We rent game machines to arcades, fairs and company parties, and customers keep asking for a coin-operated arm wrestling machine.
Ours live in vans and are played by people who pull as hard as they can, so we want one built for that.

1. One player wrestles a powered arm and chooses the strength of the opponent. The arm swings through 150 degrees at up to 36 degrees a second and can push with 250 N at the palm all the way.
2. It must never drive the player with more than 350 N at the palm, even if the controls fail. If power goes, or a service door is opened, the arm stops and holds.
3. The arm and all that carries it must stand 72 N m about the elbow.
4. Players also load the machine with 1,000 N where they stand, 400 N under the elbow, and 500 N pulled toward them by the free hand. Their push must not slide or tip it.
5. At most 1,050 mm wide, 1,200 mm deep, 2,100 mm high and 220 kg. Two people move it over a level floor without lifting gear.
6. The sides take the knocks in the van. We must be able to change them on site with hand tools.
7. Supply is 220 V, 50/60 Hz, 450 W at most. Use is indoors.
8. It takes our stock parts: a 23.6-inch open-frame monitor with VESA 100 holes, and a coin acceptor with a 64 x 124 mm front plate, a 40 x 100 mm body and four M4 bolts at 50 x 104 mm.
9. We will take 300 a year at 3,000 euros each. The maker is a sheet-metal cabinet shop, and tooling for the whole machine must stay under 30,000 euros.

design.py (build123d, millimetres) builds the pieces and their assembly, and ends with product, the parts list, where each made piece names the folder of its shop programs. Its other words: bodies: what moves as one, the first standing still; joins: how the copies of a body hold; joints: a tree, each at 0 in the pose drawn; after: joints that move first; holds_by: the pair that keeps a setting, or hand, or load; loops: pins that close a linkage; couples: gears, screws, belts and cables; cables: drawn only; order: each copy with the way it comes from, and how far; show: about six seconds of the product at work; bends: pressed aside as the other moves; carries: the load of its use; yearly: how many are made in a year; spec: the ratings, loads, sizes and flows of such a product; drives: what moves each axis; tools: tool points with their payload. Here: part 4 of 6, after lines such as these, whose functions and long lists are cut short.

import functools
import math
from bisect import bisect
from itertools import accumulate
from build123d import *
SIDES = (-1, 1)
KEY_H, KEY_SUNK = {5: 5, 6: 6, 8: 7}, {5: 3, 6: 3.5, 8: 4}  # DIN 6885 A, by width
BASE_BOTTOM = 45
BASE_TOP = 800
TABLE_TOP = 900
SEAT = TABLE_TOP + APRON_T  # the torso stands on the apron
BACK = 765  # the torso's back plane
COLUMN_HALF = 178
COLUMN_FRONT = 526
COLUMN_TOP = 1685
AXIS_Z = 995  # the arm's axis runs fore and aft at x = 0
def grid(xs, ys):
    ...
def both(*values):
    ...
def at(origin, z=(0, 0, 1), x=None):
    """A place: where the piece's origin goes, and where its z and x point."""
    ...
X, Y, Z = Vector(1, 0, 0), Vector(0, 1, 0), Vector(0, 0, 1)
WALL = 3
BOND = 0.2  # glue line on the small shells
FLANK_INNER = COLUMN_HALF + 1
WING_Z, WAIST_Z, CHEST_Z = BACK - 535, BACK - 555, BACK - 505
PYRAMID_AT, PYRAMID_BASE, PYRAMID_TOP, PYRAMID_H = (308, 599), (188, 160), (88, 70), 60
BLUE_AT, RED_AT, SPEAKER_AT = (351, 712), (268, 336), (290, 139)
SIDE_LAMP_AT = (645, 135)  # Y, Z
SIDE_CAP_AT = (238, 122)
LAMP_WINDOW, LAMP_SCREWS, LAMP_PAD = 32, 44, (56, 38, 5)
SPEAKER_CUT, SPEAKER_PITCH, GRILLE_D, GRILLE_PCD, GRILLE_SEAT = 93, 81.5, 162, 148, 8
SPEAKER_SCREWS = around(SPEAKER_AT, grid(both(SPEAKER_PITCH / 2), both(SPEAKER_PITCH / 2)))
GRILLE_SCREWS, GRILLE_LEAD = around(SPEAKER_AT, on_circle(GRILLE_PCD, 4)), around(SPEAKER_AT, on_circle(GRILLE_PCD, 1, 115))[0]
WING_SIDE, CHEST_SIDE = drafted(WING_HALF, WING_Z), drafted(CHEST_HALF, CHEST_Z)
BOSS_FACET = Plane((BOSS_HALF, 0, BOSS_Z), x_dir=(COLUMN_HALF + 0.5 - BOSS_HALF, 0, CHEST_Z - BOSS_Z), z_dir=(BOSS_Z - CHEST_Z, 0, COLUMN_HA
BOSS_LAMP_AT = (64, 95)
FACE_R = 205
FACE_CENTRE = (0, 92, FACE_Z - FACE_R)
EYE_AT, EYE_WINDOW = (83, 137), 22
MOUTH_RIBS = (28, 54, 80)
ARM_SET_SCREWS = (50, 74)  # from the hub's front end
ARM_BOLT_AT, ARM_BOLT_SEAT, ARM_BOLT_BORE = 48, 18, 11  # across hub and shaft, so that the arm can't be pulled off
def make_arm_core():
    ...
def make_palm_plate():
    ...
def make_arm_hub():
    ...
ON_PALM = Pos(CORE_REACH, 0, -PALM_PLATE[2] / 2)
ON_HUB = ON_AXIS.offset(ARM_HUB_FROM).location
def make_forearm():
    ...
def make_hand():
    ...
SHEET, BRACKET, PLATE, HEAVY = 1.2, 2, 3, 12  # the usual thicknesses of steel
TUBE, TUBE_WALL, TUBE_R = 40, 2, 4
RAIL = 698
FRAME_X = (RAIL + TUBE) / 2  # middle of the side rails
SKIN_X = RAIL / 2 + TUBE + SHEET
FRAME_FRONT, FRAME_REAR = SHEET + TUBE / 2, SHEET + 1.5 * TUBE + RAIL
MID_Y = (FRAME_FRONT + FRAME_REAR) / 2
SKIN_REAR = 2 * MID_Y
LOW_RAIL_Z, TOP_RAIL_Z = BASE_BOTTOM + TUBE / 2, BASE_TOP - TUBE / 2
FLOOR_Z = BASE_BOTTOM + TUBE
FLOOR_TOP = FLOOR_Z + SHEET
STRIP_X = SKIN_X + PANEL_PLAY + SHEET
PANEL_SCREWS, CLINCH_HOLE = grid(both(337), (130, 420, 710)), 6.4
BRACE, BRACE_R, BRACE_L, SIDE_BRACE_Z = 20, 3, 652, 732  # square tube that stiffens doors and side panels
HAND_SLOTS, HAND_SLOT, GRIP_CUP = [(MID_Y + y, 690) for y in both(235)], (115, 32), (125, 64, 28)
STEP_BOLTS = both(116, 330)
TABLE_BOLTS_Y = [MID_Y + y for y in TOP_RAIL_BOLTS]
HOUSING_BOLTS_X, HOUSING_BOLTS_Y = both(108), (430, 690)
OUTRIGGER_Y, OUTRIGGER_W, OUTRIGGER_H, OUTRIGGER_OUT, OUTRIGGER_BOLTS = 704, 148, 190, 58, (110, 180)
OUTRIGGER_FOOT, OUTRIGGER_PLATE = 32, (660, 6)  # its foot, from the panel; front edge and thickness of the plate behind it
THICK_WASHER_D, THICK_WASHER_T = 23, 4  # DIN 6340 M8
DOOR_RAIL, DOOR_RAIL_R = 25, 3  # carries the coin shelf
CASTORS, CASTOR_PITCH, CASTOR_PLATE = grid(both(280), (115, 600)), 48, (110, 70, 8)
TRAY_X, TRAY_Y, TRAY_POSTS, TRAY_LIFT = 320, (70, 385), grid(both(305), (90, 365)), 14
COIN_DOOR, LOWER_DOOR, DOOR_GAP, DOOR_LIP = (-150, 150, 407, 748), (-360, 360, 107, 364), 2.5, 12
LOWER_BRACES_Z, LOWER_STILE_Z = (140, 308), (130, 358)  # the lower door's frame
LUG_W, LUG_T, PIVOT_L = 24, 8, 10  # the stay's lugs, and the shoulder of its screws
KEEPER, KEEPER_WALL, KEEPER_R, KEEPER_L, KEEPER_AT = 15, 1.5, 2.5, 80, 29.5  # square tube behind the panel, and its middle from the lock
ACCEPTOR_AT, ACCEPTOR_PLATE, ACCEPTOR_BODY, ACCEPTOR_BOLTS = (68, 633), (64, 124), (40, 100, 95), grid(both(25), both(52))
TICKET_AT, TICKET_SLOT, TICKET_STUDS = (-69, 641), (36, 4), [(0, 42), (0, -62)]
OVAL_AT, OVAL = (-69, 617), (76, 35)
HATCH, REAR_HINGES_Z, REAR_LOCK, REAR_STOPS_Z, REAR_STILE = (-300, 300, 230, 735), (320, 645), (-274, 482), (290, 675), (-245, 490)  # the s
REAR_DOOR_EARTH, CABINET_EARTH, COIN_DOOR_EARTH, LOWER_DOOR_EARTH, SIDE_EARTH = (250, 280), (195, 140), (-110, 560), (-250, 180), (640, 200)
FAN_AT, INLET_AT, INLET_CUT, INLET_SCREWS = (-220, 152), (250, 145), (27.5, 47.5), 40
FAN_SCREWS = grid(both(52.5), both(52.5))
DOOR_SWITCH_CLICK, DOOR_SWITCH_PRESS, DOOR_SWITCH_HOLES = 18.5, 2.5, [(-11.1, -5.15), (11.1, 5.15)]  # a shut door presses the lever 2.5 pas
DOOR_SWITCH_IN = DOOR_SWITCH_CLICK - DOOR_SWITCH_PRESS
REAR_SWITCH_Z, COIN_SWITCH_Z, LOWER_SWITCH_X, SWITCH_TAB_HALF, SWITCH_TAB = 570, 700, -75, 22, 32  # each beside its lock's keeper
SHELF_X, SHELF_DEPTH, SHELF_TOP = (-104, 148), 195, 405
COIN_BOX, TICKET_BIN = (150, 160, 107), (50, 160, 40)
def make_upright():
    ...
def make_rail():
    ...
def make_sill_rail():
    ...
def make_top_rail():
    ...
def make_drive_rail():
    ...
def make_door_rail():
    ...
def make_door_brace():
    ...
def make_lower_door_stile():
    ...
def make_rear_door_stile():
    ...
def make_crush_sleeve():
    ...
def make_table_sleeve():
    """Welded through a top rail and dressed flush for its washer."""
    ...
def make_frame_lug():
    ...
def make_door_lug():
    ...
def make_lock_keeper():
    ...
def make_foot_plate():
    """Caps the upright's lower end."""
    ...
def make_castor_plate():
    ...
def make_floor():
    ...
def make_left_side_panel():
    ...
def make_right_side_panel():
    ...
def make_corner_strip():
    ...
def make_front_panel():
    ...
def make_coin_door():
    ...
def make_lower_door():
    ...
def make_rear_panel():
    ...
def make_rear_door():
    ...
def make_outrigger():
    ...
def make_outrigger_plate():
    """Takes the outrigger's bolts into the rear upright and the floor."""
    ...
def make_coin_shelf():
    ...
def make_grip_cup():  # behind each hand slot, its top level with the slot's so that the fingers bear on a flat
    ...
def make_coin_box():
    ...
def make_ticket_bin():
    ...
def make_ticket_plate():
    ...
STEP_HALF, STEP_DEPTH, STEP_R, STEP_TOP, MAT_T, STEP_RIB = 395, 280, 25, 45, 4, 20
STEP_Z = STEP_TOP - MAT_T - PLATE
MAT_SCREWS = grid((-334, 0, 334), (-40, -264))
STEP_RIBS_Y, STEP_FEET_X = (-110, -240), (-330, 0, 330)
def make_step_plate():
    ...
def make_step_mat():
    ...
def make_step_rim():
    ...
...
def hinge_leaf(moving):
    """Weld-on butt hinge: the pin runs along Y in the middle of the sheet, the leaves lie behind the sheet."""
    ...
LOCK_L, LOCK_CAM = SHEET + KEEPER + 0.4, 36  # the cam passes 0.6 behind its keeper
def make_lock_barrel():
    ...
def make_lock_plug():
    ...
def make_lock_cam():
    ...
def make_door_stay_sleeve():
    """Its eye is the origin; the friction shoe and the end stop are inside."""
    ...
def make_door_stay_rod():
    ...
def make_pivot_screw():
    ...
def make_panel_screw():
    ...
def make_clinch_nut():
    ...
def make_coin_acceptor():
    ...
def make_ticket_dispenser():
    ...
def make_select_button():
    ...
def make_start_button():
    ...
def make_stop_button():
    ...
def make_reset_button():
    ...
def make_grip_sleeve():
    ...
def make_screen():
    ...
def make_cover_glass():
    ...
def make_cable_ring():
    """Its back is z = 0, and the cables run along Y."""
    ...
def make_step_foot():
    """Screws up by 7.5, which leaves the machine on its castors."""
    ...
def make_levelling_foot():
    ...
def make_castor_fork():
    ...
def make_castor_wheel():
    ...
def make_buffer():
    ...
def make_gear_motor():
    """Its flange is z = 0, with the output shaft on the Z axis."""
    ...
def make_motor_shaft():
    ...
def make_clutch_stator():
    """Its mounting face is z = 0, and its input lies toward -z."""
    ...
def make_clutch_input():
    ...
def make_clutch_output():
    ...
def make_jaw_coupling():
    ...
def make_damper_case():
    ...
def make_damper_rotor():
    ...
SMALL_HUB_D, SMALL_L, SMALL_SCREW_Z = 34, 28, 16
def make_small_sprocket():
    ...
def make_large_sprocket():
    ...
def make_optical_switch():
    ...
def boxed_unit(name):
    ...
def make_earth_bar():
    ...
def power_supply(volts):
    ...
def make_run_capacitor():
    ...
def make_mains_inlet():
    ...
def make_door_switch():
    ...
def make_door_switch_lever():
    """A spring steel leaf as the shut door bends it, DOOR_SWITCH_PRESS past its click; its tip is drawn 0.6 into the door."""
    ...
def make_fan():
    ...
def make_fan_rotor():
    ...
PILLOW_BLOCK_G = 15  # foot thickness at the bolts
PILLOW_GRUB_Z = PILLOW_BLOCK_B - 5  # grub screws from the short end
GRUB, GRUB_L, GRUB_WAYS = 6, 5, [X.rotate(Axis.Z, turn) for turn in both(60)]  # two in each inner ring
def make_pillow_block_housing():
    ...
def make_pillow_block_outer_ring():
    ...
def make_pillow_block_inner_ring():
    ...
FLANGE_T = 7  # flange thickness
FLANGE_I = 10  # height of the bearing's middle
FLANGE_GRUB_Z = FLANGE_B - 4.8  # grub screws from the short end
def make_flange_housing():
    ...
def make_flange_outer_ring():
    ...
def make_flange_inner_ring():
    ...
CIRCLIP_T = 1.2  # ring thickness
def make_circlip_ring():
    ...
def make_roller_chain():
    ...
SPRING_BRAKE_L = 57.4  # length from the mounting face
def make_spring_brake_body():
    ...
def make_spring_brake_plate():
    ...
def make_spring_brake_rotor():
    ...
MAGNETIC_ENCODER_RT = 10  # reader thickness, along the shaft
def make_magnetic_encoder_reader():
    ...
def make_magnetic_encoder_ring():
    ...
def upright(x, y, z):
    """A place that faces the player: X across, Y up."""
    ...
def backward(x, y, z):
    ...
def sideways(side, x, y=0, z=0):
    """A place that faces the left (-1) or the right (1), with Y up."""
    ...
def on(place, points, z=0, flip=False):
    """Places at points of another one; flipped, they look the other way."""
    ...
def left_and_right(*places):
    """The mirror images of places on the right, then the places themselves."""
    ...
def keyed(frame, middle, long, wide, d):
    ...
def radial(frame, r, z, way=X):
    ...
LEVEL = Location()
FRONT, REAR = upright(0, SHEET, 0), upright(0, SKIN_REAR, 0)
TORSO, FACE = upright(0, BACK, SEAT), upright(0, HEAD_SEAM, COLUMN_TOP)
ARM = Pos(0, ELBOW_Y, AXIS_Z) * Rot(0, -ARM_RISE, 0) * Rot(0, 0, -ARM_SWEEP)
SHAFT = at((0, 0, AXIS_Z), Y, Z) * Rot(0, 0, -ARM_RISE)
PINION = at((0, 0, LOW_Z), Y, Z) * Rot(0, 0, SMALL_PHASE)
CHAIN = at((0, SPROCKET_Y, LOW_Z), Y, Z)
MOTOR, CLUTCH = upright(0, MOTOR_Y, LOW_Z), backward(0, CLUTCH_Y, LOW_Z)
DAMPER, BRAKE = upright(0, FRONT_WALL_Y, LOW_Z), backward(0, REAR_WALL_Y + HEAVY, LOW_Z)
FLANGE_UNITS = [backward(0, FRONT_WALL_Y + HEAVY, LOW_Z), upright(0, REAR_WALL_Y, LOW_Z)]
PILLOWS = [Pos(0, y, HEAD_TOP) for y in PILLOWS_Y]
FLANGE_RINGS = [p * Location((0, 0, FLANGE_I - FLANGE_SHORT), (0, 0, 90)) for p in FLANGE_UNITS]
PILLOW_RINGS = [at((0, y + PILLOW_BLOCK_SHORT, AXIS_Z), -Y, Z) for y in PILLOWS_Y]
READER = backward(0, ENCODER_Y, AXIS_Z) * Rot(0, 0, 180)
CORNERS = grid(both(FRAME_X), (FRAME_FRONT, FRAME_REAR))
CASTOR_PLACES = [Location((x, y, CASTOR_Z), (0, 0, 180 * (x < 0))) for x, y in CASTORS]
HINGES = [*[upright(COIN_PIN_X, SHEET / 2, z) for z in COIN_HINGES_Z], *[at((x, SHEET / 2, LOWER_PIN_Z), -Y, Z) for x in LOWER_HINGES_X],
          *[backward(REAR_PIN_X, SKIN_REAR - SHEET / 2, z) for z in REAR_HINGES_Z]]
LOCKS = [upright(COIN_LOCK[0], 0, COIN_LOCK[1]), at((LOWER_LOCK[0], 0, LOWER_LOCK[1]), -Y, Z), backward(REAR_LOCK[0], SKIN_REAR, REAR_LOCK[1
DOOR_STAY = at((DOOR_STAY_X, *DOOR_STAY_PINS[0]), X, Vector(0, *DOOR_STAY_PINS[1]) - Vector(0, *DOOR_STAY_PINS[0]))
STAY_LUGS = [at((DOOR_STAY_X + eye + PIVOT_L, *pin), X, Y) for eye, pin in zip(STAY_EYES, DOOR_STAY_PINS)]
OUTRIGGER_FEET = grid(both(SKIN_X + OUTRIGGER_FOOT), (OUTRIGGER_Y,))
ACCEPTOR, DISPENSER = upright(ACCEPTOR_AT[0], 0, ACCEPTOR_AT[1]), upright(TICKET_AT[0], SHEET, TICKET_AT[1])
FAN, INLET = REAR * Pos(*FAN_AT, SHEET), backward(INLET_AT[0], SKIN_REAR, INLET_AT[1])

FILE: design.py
DOOR_SWITCHES = [at((COIN_DOOR[1] + DOOR_GAP, SHEET + DOOR_SWITCH_IN, COIN_SWITCH_Z), -X, -Z), at((LOWER_SWITCH_X, SHEET + DOOR_SWITCH_IN, LOWER_DOOR[3] + DOOR_GAP), -Z, X),
                 at((HATCH[0] - DOOR_GAP, SKIN_REAR - SHEET - DOOR_SWITCH_IN, REAR_SWITCH_Z), X, -Z)]
EARTH_STUDS = [Pos(*EARTH_STUD_AT, TRAY_Z), REAR * Pos(*REAR_DOOR_EARTH), REAR * Pos(*CABINET_EARTH), *on(FRONT, [COIN_DOOR_EARTH, LOWER_DOOR_EARTH], SHEET, True),
               Pos(*PAN_EARTH, BASE_TOP), upright(0, BACK + SHEET, SEAT) * Pos(*BACK_EARTH), *[at((s * SKIN_X, *SIDE_EARTH), -s * X) for s in SIDES]]
TIE_SEATS = [*on(upright(0, MOTOR_Y, LOW_Z), PILLARS), *on(backward(0, REAR_WALL_Y + HEAVY, LOW_Z), PILLARS)]
JACK_SEATS = [*on(LEVEL, grid(JACKS_X, JACKS_Y), JACK_SEAT_Z), *on(LEVEL, grid(JACKS_X, JACKS_Y), JACK_SEAT_Z - JACK_PLATE[1], True)]
HOUSING_SEATS = on(LEVEL, grid(HOUSING_BOLTS_X, HOUSING_BOLTS_Y), FLOOR_TOP + PLATE)
STAY_SEATS = [*[sideways(s, HOUSING_HALF + 2 * PLATE, STAY_Y + y, STAY_Z) for s in SIDES for y in STAY_BOLTS], *on(LEVEL, STAY_DECK_BOLTS, DECK_TOP + PLATE)]
CABLE_RINGS = [sideways(s, HOUSING_HALF + PLATE, RING_Y, z) for s in SIDES for z in RINGS_Z]
STEP_FEET = grid(STEP_FEET_X, STEP_RIBS_Y)
BUTTON_PLACES = [Pos(*CONTROL_AT, TABLE_TOP + CONTROL_T) * Location((x, y, 0), (0, 0, turn)) for x, y, turn in [*BUTTONS, (0, 0, 0)]]
STOP_BUTTON, RESET_BUTTON = Pos(0, 0, BASE_TOP) * STOP_SEAT.location, at((*RESET_BUTTON_AT, BASE_TOP), -Z)
SHELVES = [at((s * COLUMN_HALF, SHELF_FRONT, z - s * WING_SHELF_HOLES), s * Z, s * X) for s in SIDES for z in WING_BLOCKS_Z]
WING_BLOCKS = [upright(s * x, SHELF_FRONT, z) for s in SIDES for z in WING_BLOCKS_Z for x in WING_BLOCKS_X]
SPEAKERS = left_and_right(TORSO * Pos(*SPEAKER_AT, CHEST_Z))
SPEAKER_BOLTS, GRILLE_BOLTS = (left_and_right(*on(TORSO, screws, CHEST_Z)) for screws in (SPEAKER_SCREWS, GRILLE_SCREWS))
INSIDE_SHELL = Location((0, 0, -WALL), (180, 0, 0))
PYRAMIDS = left_and_right(TORSO * Pos(*PYRAMID_AT, WING_Z))
LAMPS = {"blue": left_and_right(TORSO * Pos(*BLUE_AT, WING_Z)), "red": left_and_right(TORSO * Pos(*RED_AT, WAIST_Z)), "white": [p * Pos(0, 0, PYRAMID_H) for p in PYRAMIDS],
         "side": left_and_right(TORSO * WING_SIDE.location * Pos(*SIDE_LAMP_AT)), "boss": left_and_right(TORSO * BOSS_FACET.location * Pos(*BOSS_LAMP_AT))}
LAMP_PADS = [p * Pos(0, 0, -WALL - LAMP_PAD[2]) for pair in LAMPS.values() for p in pair]
BODY_BOARDS = [p * Pos(0, 0, -BOARD_T) for p in LAMP_PADS]
EYE_BOARDS = [at((x, EYE_BRACKET_Y + BRACKET - EYE_POST, COLUMN_TOP + EYE_HEIGHT), -Y, Z) for x in both(EYE_AT[0])]
RIB_TURNS = [math.degrees(math.asin((FACE_CENTRE[1] - y) / FACE_R) - math.asin((FACE_CENTRE[1] - MOUTH_RIBS[-1]) / FACE_R)) for y in MOUTH_RIBS]
ARM_KEY_R, PINION_KEY_R = (d / 2 + KEY_H[wide] - KEY_SUNK[wide] for d, wide in ((SHAFT_D, 8), (STUB_D, 5)))
DISC_NUT_Y = DISCS_Y[-1] + DISC_T

COPIES = {
    # Base
    "Upright": [at((*p, (BASE_BOTTOM + HEAVY + BASE_TOP) / 2), Y, Z) for p in CORNERS],
    "Rail": [*[at((x, MID_Y, LOW_RAIL_Z), Z, Y) for x in both(FRAME_X)], Pos(0, FRAME_REAR, LOW_RAIL_Z), Pos(0, FRAME_FRONT, TOP_RAIL_Z), Pos(0, FRAME_REAR, TOP_RAIL_Z), *[Pos(0, y, DECK_Z - TUBE / 2) for y in CROSS_RAILS_Y]],
    "Top rail": [at((x, MID_Y, TOP_RAIL_Z), Z, Y) for x in both(FRAME_X)],
    "Drive rail": [Pos(0, y, LOW_RAIL_Z) for y in HOUSING_BOLTS_Y],
    "Crush sleeve": [*[upright(x, SHEET + TUBE, LOW_RAIL_Z) for x in STEP_BOLTS], *[Pos(x, y, BASE_BOTTOM) for y in HOUSING_BOLTS_Y for x in HOUSING_BOLTS_X]],
    "Table sleeve": on(LEVEL, grid(both(FRAME_X), TABLE_BOLTS_Y), BASE_TOP - TUBE),
    "Foot plate": on(LEVEL, CORNERS, BASE_BOTTOM),
    "Castor plate": CASTOR_PLACES,
    "Grip cup": [sideways(s, SKIN_X - SHEET - GRIP_CUP[2], y, z + (HAND_SLOT[1] - GRIP_CUP[1]) / 2 + SHEET) for s in SIDES for y, z in HAND_SLOTS],
    "Corner strip": [at((s * STRIP_X, 0, (BASE_BOTTOM + BASE_TOP) / 2), Y, -s * X) for s in SIDES],
    "Lock keeper": [p * Location((KEEPER_AT, 0, -SHEET - KEEPER / 2), (0, 0, 90)) for p in [*LOCKS, *[backward(REAR_LOCK[0], SKIN_REAR, z) for z in REAR_STOPS_Z]]],

    "Door brace": [Pos(0, SHEET + BRACE / 2, z) for z in LOWER_BRACES_Z],
    "Lower door stile": [at((x, SHEET + BRACE / 2, sum(LOWER_STILE_Z) / 2), Y, Z) for x in both((BRACE_L + BRACE) / 2)],
    "Side brace": [at((x, MID_Y, SIDE_BRACE_Z), Z, Y) for x in both(SKIN_X - SHEET - BRACE / 2)],
    "Pivot screw": [p * Location((0, 0, -PIVOT_L), (180, 0, 0)) for p in STAY_LUGS],
    "Outrigger plate": [at((x - OUTRIGGER_PLATE[1] / 2, 0, 0), X, Y) for x in both(SKIN_X - SHEET - OUTRIGGER_PLATE[1] / 2)],
    "Outrigger": [sideways(s, SKIN_X, OUTRIGGER_Y, BASE_BOTTOM) for s in SIDES],
    "Housing nut": on(LEVEL, grid(HOUSING_BOLTS_X, HOUSING_BOLTS_Y), BASE_BOTTOM, True),
    "Step nut": [backward(x, SHEET + TUBE, LOW_RAIL_Z) for x in STEP_BOLTS],
    "Outrigger nut": [at((s * (SKIN_X - SHEET - OUTRIGGER_PLATE[1]), OUTRIGGER_Y, z), -s * X) for s in SIDES for z in OUTRIGGER_BOLTS],
    "Outrigger bolt": [sideways(s, SKIN_X + PLATE, OUTRIGGER_Y, z) for s in SIDES for z in OUTRIGGER_BOLTS],
    "Panel nut": on(REAR, PANEL_SCREWS, SHEET),
    "Panel screw": on(REAR, PANEL_SCREWS, -SHEET, True),
    "Levelling foot": on(LEVEL, CORNERS + OUTRIGGER_FEET),
    "Foot nut": [*on(LEVEL, CORNERS + OUTRIGGER_FEET, BASE_BOTTOM - 6), *on(LEVEL, OUTRIGGER_FEET, BASE_BOTTOM + PLATE)],
    "Castor fork": CASTOR_PLACES,
    "Castor wheel": CASTOR_PLACES,
    "Castor screw": [p for c in CASTOR_PLACES for p in on(c, grid(both(CASTOR_PITCH / 2), both(CASTOR_PITCH / 2)), -2.5, True)],
    "Hinge leaf": HINGES,
    "Door leaf": HINGES,
    "Lock barrel": LOCKS,
    "Lock plug": LOCKS,
    "Lock nut": [p * Location((0, 0, -SHEET), (180, 0, 0)) for p in LOCKS],
    "Lock cam": LOCKS,
    "Cam washer": [p * Pos(0, 0, -LOCK_L - 3) for p in LOCKS],
    "Cam screw": [p * Location((0, 0, -LOCK_L - 3), (180, 0, 0)) for p in LOCKS],
    "Acceptor bolt": on(ACCEPTOR, ACCEPTOR_BOLTS, 3),
    "Acceptor nut": on(ACCEPTOR, ACCEPTOR_BOLTS, -SHEET, True),
    "Dispenser stud": on(DISPENSER, TICKET_STUDS, SHEET, True),
    "Dispenser nut": on(DISPENSER, TICKET_STUDS, -2, True),
    # Step
    "Step rib": [Pos(0, y, STEP_Z - STEP_RIB / 2) for y in STEP_RIBS_Y],
    "Mat screw": on(LEVEL, MAT_SCREWS, STEP_TOP),
    "Mat nut": on(LEVEL, MAT_SCREWS, STEP_Z, True),
    "Step foot": on(LEVEL, STEP_FEET),
    "Step foot nut": on(LEVEL, STEP_FEET, STEP_Z - STEP_RIB, True),
    "Step washer": [upright(x, -PLATE, LOW_RAIL_Z) for x in STEP_BOLTS],
    "Step bolt": [upright(x, -PLATE - THICK_WASHER_T, LOW_RAIL_Z) for x in STEP_BOLTS],
    # Electrics
    "Tray standoff": on(LEVEL, TRAY_POSTS, FLOOR_Z),
    "Tray screw": on(LEVEL, TRAY_POSTS, TRAY_TOP),
    "Motor relay": [*MODULE_PLACES["Motor relay"]],
    "Surge resistor": [*MODULE_PLACES["Surge resistor"]],
    "Module screw": MODULE_SCREWS,
    "Supply screw": on(LEVEL, SUPPLY_SCREWS, TRAY_Z, True),
    "Earth stud": [*EARTH_STUDS],
    "Earth washer": [p * Pos(0, 0, SHEET) for p in EARTH_STUDS],
    "Earth nut": [p * Pos(0, 0, SHEET + 0.5) for p in EARTH_STUDS],
    "Board standoff": on(Pos(*IO_BOARD_AT), IO_BOARD_SCREWS, TRAY_Z),
    "Board screw": on(Pos(*IO_BOARD_AT), IO_BOARD_SCREWS, TRAY_Z + IO_POST + BOARD_T),
    "Inlet screw": on(INLET, grid(both(INLET_SCREWS / 2), (0,)), 3),
    "Fan bolt": on(FAN, FAN_SCREWS, -SHEET, True),
    "Fan nut": on(FAN, FAN_SCREWS, 25),
    "Door switch": [*DOOR_SWITCHES],
    "Door switch lever": [*DOOR_SWITCHES],
    "Switch screw": [p for switch in DOOR_SWITCHES for p in on(switch, DOOR_SWITCH_HOLES, 10.3)],
    # Drive
    "Housing web": [upright(0, y + PLATE / 2, 0) for y in HOUSING_WEBS_Y],
    "Housing gusset": [upright(0, y + PLATE / 2, HEAD_Z) for y in GUSSETS_Y],
    "Jack plate": on(LEVEL, grid((0,), JACKS_Y), JACK_SEAT_Z - JACK_PLATE[1]),
    "Housing washer": [*HOUSING_SEATS],
    "Housing bolt": [p * Pos(0, 0, THICK_WASHER_T) for p in HOUSING_SEATS],
    **{f"{name} pillar": on(backward(0, y + HEAVY, LOW_Z), PILLARS) for name, y in zip(("Clutch", "Damper", "Pinion"), BULKHEADS_Y)},
    "Tie rod": on(backward(0, (MOTOR_Y + REAR_WALL_Y + HEAVY + TIE_ROD_L) / 2, LOW_Z), PILLARS),
    "Tie washer": [*TIE_SEATS],
    "Tie nut": [p * Pos(0, 0, THICK_WASHER_T) for p in TIE_SEATS],
    "Jack stud": on(LEVEL, grid(JACKS_X, JACKS_Y), LOW_Z - BULKHEAD[1] / 2 + JACK_SUNK),
    "Jack washer": [*JACK_SEATS],
    "Jack nut": [p * Pos(0, 0, 1.6) for p in JACK_SEATS],
    "Housing stay": [at((s * (HOUSING_HALF + PLATE), STAY_Y, DECK_TOP), Z, s * X) for s in SIDES],
    "Stay nut": [*[at((s * HOUSING_HALF, STAY_Y + y, STAY_Z), -s * X) for s in SIDES for y in STAY_BOLTS], *on(LEVEL, STAY_DECK_BOLTS, DECK_Z, True)],
    "Stay washer": [*STAY_SEATS],
    "Stay bolt": [p * Pos(0, 0, 1.6) for p in STAY_SEATS],
    "Cable ring": [*CABLE_RINGS],
    "Ring screw": [p for guide in CABLE_RINGS for p in on(guide, RING_SCREWS, 3)],
    "Ring nut": [p for guide in CABLE_RINGS for p in on(guide, RING_SCREWS, -PLATE, True)],
    "Motor bolt": on(MOTOR, MOTOR_BOLTS, GEARHEAD_L),
    "Clutch bolt": on(CLUTCH, CLUTCH_BOLTS, HEAVY),
    "Jaw coupling": [PINION * Pos(0, 0, y) for y in COUPLINGS_Y],
    "Coupling screw": [radial(PINION, PINION_KEY_R + 10, y + z) for y in COUPLINGS_Y for z in COUPLING_SCREWS],
    "Damper screw": on(DAMPER, DAMPER_SCREWS, 2),
    "Flange bearing housing": FLANGE_UNITS,
    "Flange bearing outer ring": [p * Pos(0, 0, FLANGE_I) for p in FLANGE_UNITS],
    "Flange bearing inner ring": [*FLANGE_RINGS],
    "Flange bearing grub screw": [radial(p, (PINION_D - FIT) / 2 + GRUB_L, FLANGE_GRUB_Z, way) for p in FLANGE_RINGS for way in GRUB_WAYS],
    "Flange washer": [p for o in FLANGE_UNITS for p in on(o, FLANGE_BOLTS, FLANGE_T)],
    "Flange bolt": [p for o in FLANGE_UNITS for p in on(o, FLANGE_BOLTS, FLANGE_T + 2)],
    "Brake bolt": on(BRAKE, BRAKE_SCREWS, SPRING_BRAKE_L),
    "Shoe screw": [sideways(1, HOUSING_HALF + PLATE, SPROCKET_Y, LOW_Z + z) for z in SHOE_SCREWS],
    "Hood screw": on(LEVEL, grid(HOOD_SCREWS_X, (HOOD_Y,)), DECK_TOP + BRACKET),
    # Arm shaft
    "Pillow block housing": PILLOWS,
    "Pillow block outer ring": [upright(0, y, AXIS_Z) for y in PILLOWS_Y],
    "Pillow block inner ring": [*PILLOW_RINGS],
    "Pillow block grub screw": [radial(p, (SHAFT_D - FIT) / 2 + GRUB_L, PILLOW_GRUB_Z, way) for p in PILLOW_RINGS for way in GRUB_WAYS],
    "Pillow washer": on(LEVEL, grid(PILLOW_BOLTS, PILLOWS_Y), HEAD_TOP + PILLOW_BLOCK_G),
    "Pillow bolt": on(LEVEL, grid(PILLOW_BOLTS, PILLOWS_Y), HEAD_TOP + PILLOW_BLOCK_G + 2),
    "Hub bolt": on(SHAFT, HUB_BOLTS, HUB_Y - HEAVY, True),
    "Hub nut": on(SHAFT, HUB_BOLTS, SPROCKET_Y + TOOTH_W / 2),
    "Buffer": on(LEVEL, grid(both(BUFFER_X), (HUB_Y - HEAVY / 2,)), HEAD_TOP),
    "Encoder screw": [radial(SHAFT, (SHAFT_D - FIT) / 2 + 6, ENCODER_Y + 14, way) for way in (X, Y)],
    "Reader screw": on(READER, READER_SCREWS, MAGNETIC_ENCODER_RT - 3.2),
    "Reader washer": on(LEVEL, READER_FOOT_SCREWS, HEAD_TOP + PLATE),
    "Reader foot screw": on(LEVEL, READER_FOOT_SCREWS, HEAD_TOP + PLATE + 2),
    "Shaft circlip": [SHAFT * Pos(0, 0, y + (CIRCLIP_SLOT - CIRCLIP_T) / 2) for y in CIRCLIPS_Y],
    "Disc spacer": [SHAFT * Pos(0, 0, y + DISC_T) for y in DISCS_Y[:-1]],
    "Shelf screw": [backward(x, REAR_DECK[1] + PLATE, HEAD_Z + HEAVY / 2) for x in EDGE_SCREWS_X],
    "Optical switch": on(LEVEL, SENSOR_PLACES, SENSOR_Z),
    "Sensor screw": on(LEVEL, [(x, y) for _, y in SENSOR_PLACES for x in SENSOR_SCREWS], SENSOR_Z + 3),
    "Guard screw": [upright(x, FRONT_DECK[0] - BRACKET, HEAD_Z + HEAVY / 2) for x in EDGE_SCREWS_X],
    # Arm
    "Arm screw": [radial(ARM * ON_HUB, ARM_KEY_R + 8, z) for z in ARM_SET_SCREWS],
    # Table
    "Table nut": on(LEVEL, grid(both(FRAME_X), TABLE_BOLTS_Y), BASE_TOP + SHEET + BRACKET),
    "Column nut": on(LEVEL, COLUMN_BOLTS, DECK_Z, True),
    "Pan screw": on(LEVEL, grid(both(FRAME_X), (PAN_SCREW_Y,)), BASE_TOP, True),
    "Table washer": on(LEVEL, grid(both(FRAME_X), TABLE_BOLTS_Y), BASE_TOP - TUBE, True),
    "Table bolt": on(LEVEL, grid(both(FRAME_X), TABLE_BOLTS_Y), BASE_TOP - TUBE - THICK_WASHER_T, True),
    "Pad stud": on(Pos(*PAD_AT), PAD_STUDS, TABLE_TOP + PLATE, True),
    "Pad nut": on(Pos(*PAD_AT), PAD_STUDS, DECK_Z, True),
    "Control plate screw": on(Pos(*CONTROL_AT), CONTROL_SCREWS, TABLE_TOP + CONTROL_T),
    "Instruction plate screw": on(Pos(*CARD_AT), CARD_SCREWS, TABLE_TOP + CARD[2]),
    "Select button": BUTTON_PLACES[:-1],
    "Button nut": [p * Pos(0, 0, -CONTROL_T - 7) for p in BUTTON_PLACES],
    "Stop button nut": [STOP_BUTTON * Pos(0, 0, -WALL - 6), RESET_BUTTON * Pos(0, 0, -SHEET - 6)],
    # Column and screen
    "Wing shelf": SHELVES,
    "Column bolt": on(LEVEL, COLUMN_BOLTS, DECK_TOP + BRACKET),
    "Screen screw": on(backward(0, LCD_BACK, SCREEN_Z), VESA_SCREWS, BRACKET),
    "Bracket screw": [sideways(s, COLUMN_HALF, *p) for s in SIDES for p in LCD_SCREWS],
    "Grommet": [*[sideways(s, COLUMN_IN, *COLUMN_CABLE) for s in SIDES], Pos(*HEAD_CABLE, COLUMN_TOP - BRACKET), *[p * Pos(WING_CABLE[0] - COLUMN_HALF, WING_CABLE[1] - SHELF_FRONT) for p in SHELVES],
                at((-RAIL / 2 - BRACKET, POST_AT[1], STOP_GROMMET_Z), X)],
    "Back screw": [backward(x, BACK + SHEET, z) for x, z in BACK_SCREWS],
    # Torso
    "Chest filler": [TORSO * at((x, 0, 0), X, Y) for x in (-FLANK_INNER - WALL, FLANK_INNER)],
    "Shell block": [*left_and_right(at((*BOSS_BLOCKS[1], SEAT), Z, (BOSS_FACET.x_dir.X, -BOSS_FACET.x_dir.Z, 0))), *on(LEVEL, CHEST_BLOCKS, SEAT), *WING_BLOCKS, *HEAD_BLOCKS],
    "Seat screw": on(LEVEL, BOSS_BLOCKS + CHEST_BLOCKS, DECK_Z, True),
    "Wing screw": [p * Location((0, 0, -BRACKET), (180, 0, 0)) for p in WING_BLOCKS],
    "Lamp pyramid": PYRAMIDS,
    "Side cap": left_and_right(TORSO * CHEST_SIDE.location * Pos(*SIDE_CAP_AT)),
    "Shoulder lens": LAMPS["blue"],
    "Chest lens": LAMPS["red"],
    "Pyramid lens": [p * Pos(0, 0, BOND) for p in LAMPS["white"]],
    "Side lens": LAMPS["side"],
    "Boss lens": [p * Pos(0, 0, BOND) for p in LAMPS["boss"]],
    "Lamp pad": [*LAMP_PADS],
    "Lamp board": [*BODY_BOARDS, *EYE_BOARDS],
    "Lamp screw": [p for b in BODY_BOARDS for p in on(b, LAMP_BOARD_SCREWS, 0, True)],
    "Speaker frame": SPEAKERS,
    "Speaker magnet": SPEAKERS,
    "Speaker cone": SPEAKERS,
    "Speaker terminals": SPEAKERS,
    "Speaker screw": [p * Pos(0, 0, 0.8) for p in SPEAKER_BOLTS],
    "Speaker nut": [p * INSIDE_SHELL for p in SPEAKER_BOLTS],
    "Speaker grille": SPEAKERS,
    "Grille screw": [p * Pos(0, 0, GRILLE_SEAT) for p in GRILLE_BOLTS],
    "Grille nut": [p * INSIDE_SHELL for p in GRILLE_BOLTS],
    # Head
    "Head screw": [p * Location((0, 0, -BRACKET), (180, 0, 0)) for p in HEAD_BLOCKS],
    "Mouth rib": [FACE * Location(FACE_CENTRE, (turn, 0, 0)) * Pos(-Vector(FACE_CENTRE)) for turn in RIB_TURNS],
    "Eye bracket screw": on(LEVEL, grid(EYE_BRACKET_SCREWS, (EYE_BRACKET_Y + 18,)), COLUMN_TOP + BRACKET),
    "Eye standoff": [p for b in EYE_BOARDS for p in on(b, LAMP_BOARD_SCREWS, -EYE_POST)],
    "Eye board screw": [p for b in EYE_BOARDS for p in on(b, LAMP_BOARD_SCREWS, BOARD_T)],
}

if __name__ == "__main__":
    assembly = Compound(children=[
        *[place * part for part in [make_upright()] for place in COPIES["Upright"]],  # Upright
        *[place * part for part in [make_rail()] for place in COPIES["Rail"]],  # Rail
        upright(0, FRAME_FRONT, LOW_RAIL_Z) * make_sill_rail(),  # Sill rail-1
        *[place * part for part in [make_top_rail()] for place in COPIES["Top rail"]],  # Top rail
        *[place * part for part in [make_drive_rail()] for place in COPIES["Drive rail"]],  # Drive rail
        Pos(0, SHEET + DOOR_RAIL / 2, SHELF_TOP - BRACKET - DOOR_RAIL / 2) * make_door_rail(),  # Door rail-1
        *[place * part for part in [make_crush_sleeve()] for place in COPIES["Crush sleeve"]],  # Crush sleeve
        *[place * part for part in [make_table_sleeve()] for place in COPIES["Table sleeve"]],  # Table sleeve
        *[place * part for part in [make_foot_plate()] for place in COPIES["Foot plate"]],  # Foot plate
        *[place * part for part in [make_castor_plate()] for place in COPIES["Castor plate"]],  # Castor plate
        Pos(0, 0, FLOOR_Z) * make_floor(),  # Floor-1
        at((-SKIN_X, 0, 0), X, Y) * make_left_side_panel(),  # Left side panel-1
        at((SKIN_X, 0, 0), -X, -Y) * make_right_side_panel(),  # Right side panel-1
        *[place * part for part in [make_grip_cup()] for place in COPIES["Grip cup"]],  # Grip cup
        *[place * part for part in [make_corner_strip()] for place in COPIES["Corner strip"]],  # Corner strip
        FRONT * make_front_panel(),  # Front panel-1
        REAR * make_rear_panel(),  # Rear panel-1
        REAR * make_rear_door(),  # Rear door-1
        at((REAR_STILE[0], SKIN_REAR - SHEET - BRACE / 2, sum(HATCH[2:]) / 2), Y, Z) * make_rear_door_stile(),  # Rear door stile-1
        FRONT * make_coin_door(),  # Coin door-1
        FRONT * make_lower_door(),  # Lower door-1
        *[place * part for part in [make_door_brace()] for place in COPIES["Door brace"]],  # Door brace
        *[place * part for part in [make_lower_door_stile()] for place in COPIES["Lower door stile"]],  # Lower door stile
        *[place * part for part in [make_door_brace()] for place in COPIES["Side brace"]],  # Side brace
        STAY_LUGS[0] * make_frame_lug(),  # Frame lug-1
        STAY_LUGS[1] * make_door_lug(),  # Door lug-1
        DOOR_STAY * make_door_stay_sleeve(),  # Door stay sleeve-1
        DOOR_STAY * make_door_stay_rod(),  # Door stay rod-1
        *[place * part for part in [make_pivot_screw()] for place in COPIES["Pivot screw"]],  # Pivot screw
        *[place * part for part in [make_lock_keeper()] for place in COPIES["Lock keeper"]],  # Lock keeper
        Pos(0, SHEET, SHELF_TOP - BRACKET) * make_coin_shelf(),  # Coin shelf-1
        Pos(ACCEPTOR_AT[0], SHELF_DEPTH - 3 - COIN_BOX[1] / 2, SHELF_TOP) * make_coin_box(),  # Coin box-1
        Pos(TICKET_AT[0], SHELF_DEPTH - 3 - TICKET_BIN[1] / 2, SHELF_TOP) * make_ticket_bin(),  # Ticket bin-1
        upright(OVAL_AT[0], 0, OVAL_AT[1]) * make_ticket_plate(),  # Ticket plate-1
        *[place * part for part in [make_outrigger()] for place in COPIES["Outrigger"]],  # Outrigger
        *[place * part for part in [make_outrigger_plate()] for place in COPIES["Outrigger plate"]],  # Outrigger plate
        *[place * part for part in [make_weld_nut()] for place in COPIES["Housing nut"]],  # Housing nut
        *[place * part for part in [make_weld_nut()] for place in COPIES["Step nut"]],  # Step nut
        *[place * part for part in [make_weld_nut()] for place in COPIES["Outrigger nut"]],  # Outrigger nut
        *[place * part for part in [button_screw(8, 20)] for place in COPIES["Outrigger bolt"]],  # Outrigger bolt
        *[place * part for part in [make_clinch_nut()] for place in COPIES["Panel nut"]],  # Panel nut
        *[place * part for part in [make_panel_screw()] for place in COPIES["Panel screw"]],  # Panel screw
        *[place * part for part in [make_levelling_foot()] for place in COPIES["Levelling foot"]],  # Levelling foot
        *[place * part for part in [nut(12, 18, 6)] for place in COPIES["Foot nut"]],  # Foot nut
        *[place * part for part in [make_castor_fork()] for place in COPIES["Castor fork"]],  # Castor fork
        *[place * part for part in [make_castor_wheel()] for place in COPIES["Castor wheel"]],  # Castor wheel
        *[place * part for part in [button_screw(6, 10)] for place in COPIES["Castor screw"]],  # Castor screw
        *[place * part for part in [hinge_leaf(False)] for place in COPIES["Hinge leaf"]],  # Hinge leaf
        *[place * part for part in [hinge_leaf(True)] for place in COPIES["Door leaf"]],  # Door leaf
        *[place * part for part in [make_lock_barrel()] for place in COPIES["Lock barrel"]],  # Lock barrel
        *[place * part for part in [make_lock_plug()] for place in COPIES["Lock plug"]],  # Lock plug
        *[place * part for part in [nut(19, 22, 3.5)] for place in COPIES["Lock nut"]],  # Lock nut
        *[place * part for part in [make_lock_cam()] for place in COPIES["Lock cam"]],  # Lock cam
        *[place * part for part in [ring(4.3, 9, 0.8)] for place in COPIES["Cam washer"]],  # Cam washer
        *[place * part for part in [button_screw(4, 6)] for place in COPIES["Cam screw"]],  # Cam screw
        ACCEPTOR * make_coin_acceptor(),  # Coin acceptor-1
        *[place * part for part in [button_screw(4, 10)] for place in COPIES["Acceptor bolt"]],  # Acceptor bolt
        *[place * part for part in [nut(4, 7, 3.2, 1.8)] for place in COPIES["Acceptor nut"]],  # Acceptor nut
        DISPENSER * make_ticket_dispenser(),  # Ticket dispenser-1
        *[place * part for part in [ring(0, 4, 12)] for place in COPIES["Dispenser stud"]],  # Dispenser stud
        *[place * part for part in [nut(4, 7, 3.2, 1.8)] for place in COPIES["Dispenser nut"]],  # Dispenser nut
        Pos(0, 0, STEP_Z) * make_step_plate(),  # Step plate-1
        at((0, -STEP_DEPTH, STEP_Z), Y, X) * make_step_rim(),  # Step rim-1
        *[place * part for part in [make_step_rib()] for place in COPIES["Step rib"]],  # Step rib
        Pos(0, 0, STEP_Z + PLATE) * make_step_mat(),  # Step mat-1
        *[place * part for part in [button_screw(6, 16)] for place in COPIES["Mat screw"]],  # Mat screw
        *[place * part for part in [nut(6, 10, 5.2, 1.8)] for place in COPIES["Mat nut"]],  # Mat nut
        *[place * part for part in [make_step_foot()] for place in COPIES["Step foot"]],  # Step foot
        *[place * part for part in [make_weld_nut()] for place in COPIES["Step foot nut"]],  # Step foot nut
        *[place * part for part in [ring(8.4, THICK_WASHER_D, THICK_WASHER_T)] for place in COPIES["Step washer"]],  # Step washer
        *[place * part for part in [button_screw(8, 60)] for place in COPIES["Step bolt"]],  # Step bolt
        Pos(0, 0, TRAY_Z) * make_electronics_tray(),  # Electronics tray-1
        *[place * part for part in [ring(4, 7.1, 14)] for place in COPIES["Tray standoff"]],  # Tray standoff
        *[place * part for part in [button_screw(4, 8)] for place in COPIES["Tray screw"]],  # Tray screw
        MODULE_PLACES["Mains filter"][0] * boxed_unit("Mains filter"),  # Mains filter-1
        MODULE_PLACES["Leakage breaker"][0] * boxed_unit("Leakage breaker"),  # Leakage breaker-1
        MODULE_PLACES["Safety relay"][0] * boxed_unit("Safety relay"),  # Safety relay-1
        *[place * part for part in [boxed_unit("Motor relay")] for place in COPIES["Motor relay"]],  # Motor relay
        *[place * part for part in [boxed_unit("Surge resistor")] for place in COPIES["Surge resistor"]],  # Surge resistor
        MODULE_PLACES["Earth bar"][0] * make_earth_bar(),  # Earth bar-1
        MODULE_PLACES["Game computer"][0] * boxed_unit("Game computer"),  # Game computer-1
        MODULE_PLACES["Amplifier"][0] * boxed_unit("Amplifier"),  # Amplifier-1
        MODULE_PLACES["Coin counter"][0] * boxed_unit("Coin counter"),  # Coin counter-1
        MODULE_PLACES["Clutch limiter"][0] * boxed_unit("Clutch limiter"),  # Clutch limiter-1
        *[place * part for part in [tapping_screw(4.2, 9.5)] for place in COPIES["Module screw"]],  # Module screw
        Pos(*SUPPLIES[24][0], TRAY_TOP) * power_supply(24),  # Drive supply-1
        Pos(*SUPPLIES[12][0], TRAY_TOP) * power_supply(12),  # Logic supply-1
        *[place * part for part in [button_screw(3, 4)] for place in COPIES["Supply screw"]],  # Supply screw
        Pos(*CAPACITOR_AT, TRAY_TOP) * make_run_capacitor(),  # Run capacitor-1
        at((*CAPACITOR_AT, TRAY_Z), -Z) * nut(8, 13, 6.8),  # Capacitor nut-1
        *[place * part for part in [ring(0, 4, 12)] for place in COPIES["Earth stud"]],  # Earth stud
        *[place * part for part in [ring(4.3, 8, 0.5)] for place in COPIES["Earth washer"]],  # Earth washer
        *[place * part for part in [nut(4, 7, 3.2)] for place in COPIES["Earth nut"]],  # Earth nut
        Pos(*IO_BOARD_AT, TRAY_Z + IO_POST) * make_io_board(),  # IO board-1
        *[place * part for part in [ring(3, 4.2, 8)] for place in COPIES["Board standoff"]],  # Board standoff
        *[place * part for part in [button_screw(3, 6)] for place in COPIES["Board screw"]],  # Board screw
        INLET * make_mains_inlet(),  # Mains inlet-1
        *[place * part for part in [tapping_screw(2.9, 9.5)] for place in COPIES["Inlet screw"]],  # Inlet screw
        FAN * make_fan(),  # Fan frame-1
        FAN * make_fan_rotor(),  # Fan rotor-1
        *[place * part for part in [button_screw(4, 35)] for place in COPIES["Fan bolt"]],  # Fan bolt
        *[place * part for part in [nut(4, 7, 3.2, 1.8)] for place in COPIES["Fan nut"]],  # Fan nut
        *[place * part for part in [make_door_switch()] for place in COPIES["Door switch"]],  # Door switch

        *[place * part for part in [make_door_switch_lever()] for place in COPIES["Door switch lever"]],  # Door switch lever
        *[place * part for part in [tapping_screw(2.9, 16)] for place in COPIES["Switch screw"]],  # Switch screw
        sideways(-1, HOUSING_HALF) * make_left_housing_side(),  # Left housing side-1
        sideways(1, HOUSING_HALF) * make_right_housing_side(),  # Right housing side-1
        *[place * part for part in [make_housing_web()] for place in COPIES["Housing web"]],  # Housing web
        *[place * part for part in [make_housing_gusset()] for place in COPIES["Housing gusset"]],  # Housing gusset
        Pos(0, 0, HEAD_Z) * make_front_bearing_deck(),  # Front bearing deck-1
        Pos(0, 0, HEAD_Z) * make_rear_bearing_deck(),  # Rear bearing deck-1
        *[place * part for part in [make_jack_plate()] for place in COPIES["Jack plate"]],  # Jack plate
        *[place * part for part in [ring(8.4, THICK_WASHER_D, THICK_WASHER_T)] for place in COPIES["Housing washer"]],  # Housing washer
        *[place * part for part in [cap_screw(8, 60)] for place in COPIES["Housing bolt"]],  # Housing bolt
        upright(0, MOTOR_Y + HEAVY, LOW_Z) * make_motor_bulkhead(),  # Motor bulkhead-1
        upright(0, CLUTCH_Y + HEAVY, LOW_Z) * make_clutch_bulkhead(),  # Clutch bulkhead-1
        upright(0, FRONT_WALL_Y + HEAVY, LOW_Z) * make_front_bearing_bulkhead(),  # Front bearing bulkhead-1
        upright(0, REAR_WALL_Y + HEAVY, LOW_Z) * make_rear_bearing_bulkhead(),  # Rear bearing bulkhead-1
        *[place * part for part in [make_clutch_pillar()] for place in COPIES["Clutch pillar"]],  # Clutch pillar
        *[place * part for part in [make_damper_pillar()] for place in COPIES["Damper pillar"]],  # Damper pillar
        *[place * part for part in [make_pinion_pillar()] for place in COPIES["Pinion pillar"]],  # Pinion pillar
        *[place * part for part in [threaded_rod(8, TIE_ROD_L)] for place in COPIES["Tie rod"]],  # Tie rod
        *[place * part for part in [ring(8.4, THICK_WASHER_D, THICK_WASHER_T)] for place in COPIES["Tie washer"]],  # Tie washer
        *[place * part for part in [nut(8, 13, 6.8, 2.4)] for place in COPIES["Tie nut"]],  # Tie nut
        *[place * part for part in [threaded_rod(8, JACK_L)] for place in COPIES["Jack stud"]],  # Jack stud
        *[place * part for part in [ring(8.4, 16, 1.6)] for place in COPIES["Jack washer"]],  # Jack washer
        *[place * part for part in [nut(8, 13, 6.8)] for place in COPIES["Jack nut"]],  # Jack nut
        *[place * part for part in [make_housing_stay()] for place in COPIES["Housing stay"]],  # Housing stay
        *[place * part for part in [make_weld_nut()] for place in COPIES["Stay nut"]],  # Stay nut
        *[place * part for part in [ring(8.4, 16, 1.6)] for place in COPIES["Stay washer"]],  # Stay washer
        *[place * part for part in [cap_screw(8, 16)] for place in COPIES["Stay bolt"]],  # Stay bolt
        *[place * part for part in [make_cable_ring()] for place in COPIES["Cable ring"]],  # Cable ring
        *[place * part for part in [button_screw(4, 12)] for place in COPIES["Ring screw"]],  # Ring screw
        *[place * part for part in [nut(4, 7, 3.2, 1.8)] for place in COPIES["Ring nut"]],  # Ring nut
        MOTOR * make_gear_motor(),  # Gear motor-1
        PINION * Pos(0, 0, MOTOR_Y) * make_motor_shaft(),  # Motor shaft-1
        *[place * part for part in [cap_screw(6, 75)] for place in COPIES["Motor bolt"]],  # Motor bolt
        CLUTCH * make_clutch_stator(),  # Clutch stator-1
        PINION * Pos(0, 0, CLUTCH_Y) * make_clutch_input(),  # Clutch input-1
        PINION * Pos(0, 0, CLUTCH_Y) * make_clutch_output(),  # Clutch output-1
        *[place * part for part in [cap_screw(6, 20)] for place in COPIES["Clutch bolt"]],  # Clutch bolt
        *[place * part for part in [make_jaw_coupling()] for place in COPIES["Jaw coupling"]],  # Jaw coupling
        *[place * part for part in [set_screw(5, 10)] for place in COPIES["Coupling screw"]],  # Coupling screw
        PINION * make_pinion_shaft(),  # Pinion shaft-1
        keyed(PINION, *PINION_KEYS[0]) * key(*PINION_KEYS[0][1:3]),  # Coupling key-1
        keyed(PINION, *PINION_KEYS[1]) * key(*PINION_KEYS[1][1:3]),  # Pinion key-1
        keyed(PINION, *PINION_KEYS[2]) * key(*PINION_KEYS[2][1:3]),  # Brake key-1
        DAMPER * make_damper_case(),  # Damper case-1
        PINION * Pos(0, 0, FRONT_WALL_Y - DAMPER_T) * make_damper_rotor(),  # Damper rotor-1
        *[place * part for part in [cap_screw(5, 10)] for place in COPIES["Damper screw"]],  # Damper screw
        *[place * part for part in [make_flange_housing()] for place in COPIES["Flange bearing housing"]],  # Flange bearing housing
        *[place * part for part in [make_flange_outer_ring()] for place in COPIES["Flange bearing outer ring"]],  # Flange bearing outer ring
        *[place * part for part in [make_flange_inner_ring()] for place in COPIES["Flange bearing inner ring"]],  # Flange bearing inner ring
        *[place * part for part in [set_screw(GRUB, GRUB_L)] for place in COPIES["Flange bearing grub screw"]],  # Flange bearing grub screw
        *[place * part for part in [ring(10.5, 20, 2)] for place in COPIES["Flange washer"]],  # Flange washer
        *[place * part for part in [cap_screw(10, 20)] for place in COPIES["Flange bolt"]],  # Flange bolt
        PINION * Pos(0, 0, SPROCKET_Y) * make_small_sprocket(),  # Small sprocket-1
        radial(PINION, (PINION_D - FIT) / 2 + 6, SPROCKET_Y + SMALL_SCREW_Z, Y) * set_screw(6, 6),  # Sprocket screw-1
        BRAKE * make_spring_brake_body(),  # Brake body-1
        BRAKE * make_spring_brake_plate(),  # Brake plate-1
        PINION * Location((0, 0, REAR_WALL_Y + HEAVY), (0, 0, -90)) * make_spring_brake_rotor(),  # Brake rotor-1
        *[place * part for part in [cap_screw(6, 70)] for place in COPIES["Brake bolt"]],  # Brake bolt
        CHAIN * make_roller_chain(),  # Chain-1
        upright(0, SPROCKET_Y + SHOE_W / 2, LOW_Z) * make_chain_shoe(),  # Chain shoe-1
        *[place * part for part in [tapping_screw(4.2, 16)] for place in COPIES["Shoe screw"]],  # Shoe screw
        at((0, HOOD_Y, HOOD_TOP), -Z) * make_chain_hood(),  # Chain hood-1
        *[place * part for part in [tapping_screw(4.2, 9.5)] for place in COPIES["Hood screw"]],  # Hood screw
        SHAFT * make_arm_shaft(),  # Arm shaft-1
        keyed(SHAFT, *SHAFT_KEYS[0]) * key(*SHAFT_KEYS[0][1:3]),  # Arm key-1
        keyed(SHAFT, *SHAFT_KEYS[1]) * key(*SHAFT_KEYS[1][1:3]),  # Hub key-1
        *[place * part for part in [make_pillow_block_housing()] for place in COPIES["Pillow block housing"]],  # Pillow block housing
        *[place * part for part in [make_pillow_block_outer_ring()] for place in COPIES["Pillow block outer ring"]],  # Pillow block outer ring
        *[place * part for part in [make_pillow_block_inner_ring()] for place in COPIES["Pillow block inner ring"]],  # Pillow block inner ring
        *[place * part for part in [set_screw(GRUB, GRUB_L)] for place in COPIES["Pillow block grub screw"]],  # Pillow block grub screw
        *[place * part for part in [ring(10.5, 20, 2)] for place in COPIES["Pillow washer"]],  # Pillow washer
        *[place * part for part in [cap_screw(10, 30)] for place in COPIES["Pillow bolt"]],  # Pillow bolt
        SHAFT * Pos(0, 0, HUB_Y) * make_sprocket_hub(),  # Sprocket hub-1
        radial(SHAFT, ARM_KEY_R + 16, HUB_Y + HUB_L / 2) * set_screw(8, 16),  # Hub screw-1
        SHAFT * Location((0, 0, HUB_Y - HEAVY), (0, 0, LUG_TURN)) * make_stop_lug(),  # Stop lug-1
        CHAIN * Location((CENTRES, 0, 0), (0, 0, LARGE_PHASE)) * make_large_sprocket(),  # Large sprocket-1
        *[place * part for part in [cap_screw(8, 70)] for place in COPIES["Hub bolt"]],  # Hub bolt
        *[place * part for part in [nut(8, 13, 6.8, 2.4)] for place in COPIES["Hub nut"]],  # Hub nut
        *[place * part for part in [make_buffer()] for place in COPIES["Buffer"]],  # Buffer
        SHAFT * Pos(0, 0, ENCODER_Y) * make_magnetic_encoder_ring(),  # Encoder ring-1
        READER * make_magnetic_encoder_reader(),  # Encoder reader-1
        *[place * part for part in [set_screw(4, 6)] for place in COPIES["Encoder screw"]],  # Encoder screw
        upright(0, ENCODER_Y, HEAD_TOP) * make_reader_bracket(),  # Reader bracket-1
        *[place * part for part in [cap_screw(3, 10)] for place in COPIES["Reader screw"]],  # Reader screw
        *[place * part for part in [ring(5.3, 15, 2)] for place in COPIES["Reader washer"]],  # Reader washer
        *[place * part for part in [cap_screw(5, 12)] for place in COPIES["Reader foot screw"]],  # Reader foot screw
        *[place * part for part in [make_circlip_ring()] for place in COPIES["Shaft circlip"]],  # Shaft circlip
        SHAFT * Pos(0, 0, DISCS_Y[0]) * make_win_disc(),  # Win disc-1
        SHAFT * Pos(0, 0, DISCS_Y[1]) * make_detection_disc(),  # Detection disc-1
        SHAFT * Pos(0, 0, DISCS_Y[2]) * make_loss_disc(),  # Loss disc-1
        *[place * part for part in [make_disc_spacer()] for place in COPIES["Disc spacer"]],  # Disc spacer
        SHAFT * Pos(0, 0, DISC_NUT_Y) * ring(8.4, 24, 2),  # Disc washer-1
        SHAFT * Pos(0, 0, DISC_NUT_Y + 2) * nut(8, 13, 6.8, 2.4),  # Disc nut-1
        Pos(0, REAR_DECK[1], SENSOR_Z - PLATE) * make_sensor_shelf(),  # Sensor shelf-1
        *[place * part for part in [cap_screw(5, 10)] for place in COPIES["Shelf screw"]],  # Shelf screw
        *[place * part for part in [make_optical_switch()] for place in COPIES["Optical switch"]],  # Optical switch
        *[place * part for part in [cap_screw(3, 6)] for place in COPIES["Sensor screw"]],  # Sensor screw
        upright(0, FRONT_DECK[0], 0) * make_arch_guard(),  # Arch guard-1
        *[place * part for part in [button_screw(5, 10)] for place in COPIES["Guard screw"]],  # Guard screw
        upright(0, FRONT_DECK[0] - BRACKET, AXIS_Z) * make_shaft_collar(),  # Shaft collar-1
        ARM * ON_HUB * make_arm_hub(),  # Arm hub-1
        ARM * make_arm_core(),  # Arm core-1
        ARM * ON_PALM * make_palm_plate(),  # Palm plate-1
        ARM * make_forearm(),  # Forearm-1
        ARM * make_hand(),  # Hand-1
        *[place * part for part in [set_screw(8, 8)] for place in COPIES["Arm screw"]],  # Arm screw
        radial(ARM * ON_HUB, ARM_BOLT_SEAT, ARM_BOLT_AT, Y) * cap_screw(6, 40),  # Arm bolt-1
        Pos(0, 0, DECK_Z) * make_table_deck(),  # Table deck-1
        sideways(-1, RAIL / 2, 0, BASE_TOP + SHEET) * make_left_table_bearer(),  # Left table bearer-1
        sideways(1, RAIL / 2, 0, BASE_TOP + SHEET) * make_right_table_bearer(),  # Right table bearer-1
        Pos(POST_AT[0], 0, DECK_Z - POST_PLATE[1]) * make_post_plate(),  # Post plate-1
        *[place * part for part in [make_weld_nut()] for place in COPIES["Table nut"]],  # Table nut
        *[place * part for part in [make_weld_nut()] for place in COPIES["Column nut"]],  # Column nut
        Pos(0, 0, BASE_TOP) * make_table_shell(),  # Table shell-1
        Pos(0, 0, BASE_TOP) * make_table_pan(),  # Table pan-1
        *[place * part for part in [tapping_screw(4.2, 9.5)] for place in COPIES["Pan screw"]],  # Pan screw
        *[place * part for part in [ring(8.4, THICK_WASHER_D, THICK_WASHER_T)] for place in COPIES["Table washer"]],  # Table washer
        *[place * part for part in [cap_screw(8, 60)] for place in COPIES["Table bolt"]],  # Table bolt
        Pos(0, 0, TABLE_TOP) * make_apron(),  # Apron-1
        Pos(*PAD_AT, TABLE_TOP) * make_pad_disc(),  # Pad disc-1
        Pos(*PAD_AT, TABLE_TOP) * make_elbow_pad(),  # Elbow pad-1
        *[place * part for part in [ring(0, 6, 20)] for place in COPIES["Pad stud"]],  # Pad stud
        *[place * part for part in [nut(6, 10, 5.2, 1.8)] for place in COPIES["Pad nut"]],  # Pad nut
        Pos(*POST_AT, DECK_TOP) * make_grip_post(),  # Grip post-1
        Pos(*POST_AT, DECK_TOP + POST_BASE_H) * make_grip_sleeve(),  # Grip sleeve-1
        at((*POST_AT, DECK_Z - POST_PLATE[1]), -Z) * ring(10.5, 20, 2),  # Post washer-1
        at((*POST_AT, DECK_Z - POST_PLATE[1] - 2), -Z) * cap_screw(10, 25),  # Post bolt-1
        Pos(*CONTROL_AT, TABLE_TOP) * make_control_plate(),  # Control plate-1
        Pos(*CARD_AT, TABLE_TOP) * make_instruction_plate(),  # Instruction plate-1
        *[place * part for part in [tapping_screw(2.9, 13)] for place in COPIES["Control plate screw"]],  # Control plate screw
        *[place * part for part in [tapping_screw(2.9, 13)] for place in COPIES["Instruction plate screw"]],  # Instruction plate screw
        *[place * part for part in [make_select_button()] for place in COPIES["Select button"]],  # Select button
        BUTTON_PLACES[-1] * make_start_button(),  # Start button-1
        *[place * part for part in [ring(24, 32, 7)] for place in COPIES["Button nut"]],  # Button nut
        STOP_BUTTON * make_stop_button(),  # Stop button-1
        RESET_BUTTON * make_reset_button(),  # Reset button-1
        *[place * part for part in [ring(22, 29, 6)] for place in COPIES["Stop button nut"]],  # Stop button nut
        sideways(-1, COLUMN_IN) * make_left_column_side(),  # Left column side-1
        sideways(1, COLUMN_IN) * make_right_column_side(),  # Right column side-1
        backward(0, COLUMN_FRONT, 0) * make_bezel(),  # Bezel-1
        *[place * part for part in [make_wing_shelf()] for place in COPIES["Wing shelf"]],  # Wing shelf
        *[place * part for part in [cap_screw(8, 16)] for place in COPIES["Column bolt"]],  # Column bolt
        backward(0, COLUMN_FRONT + BRACKET, SCREEN_Z) * make_glass_gasket(),  # Glass gasket-1
        backward(0, GLASS_Y, SCREEN_Z) * make_cover_glass(),  # Cover glass-1
        upright(0, LCD_BACK, SCREEN_Z) * make_screen(),  # Screen-1
        backward(0, LCD_BACK, 0) * make_screen_bracket(),  # Screen bracket-1
        *[place * part for part in [button_screw(4, 8)] for place in COPIES["Screen screw"]],  # Screen screw
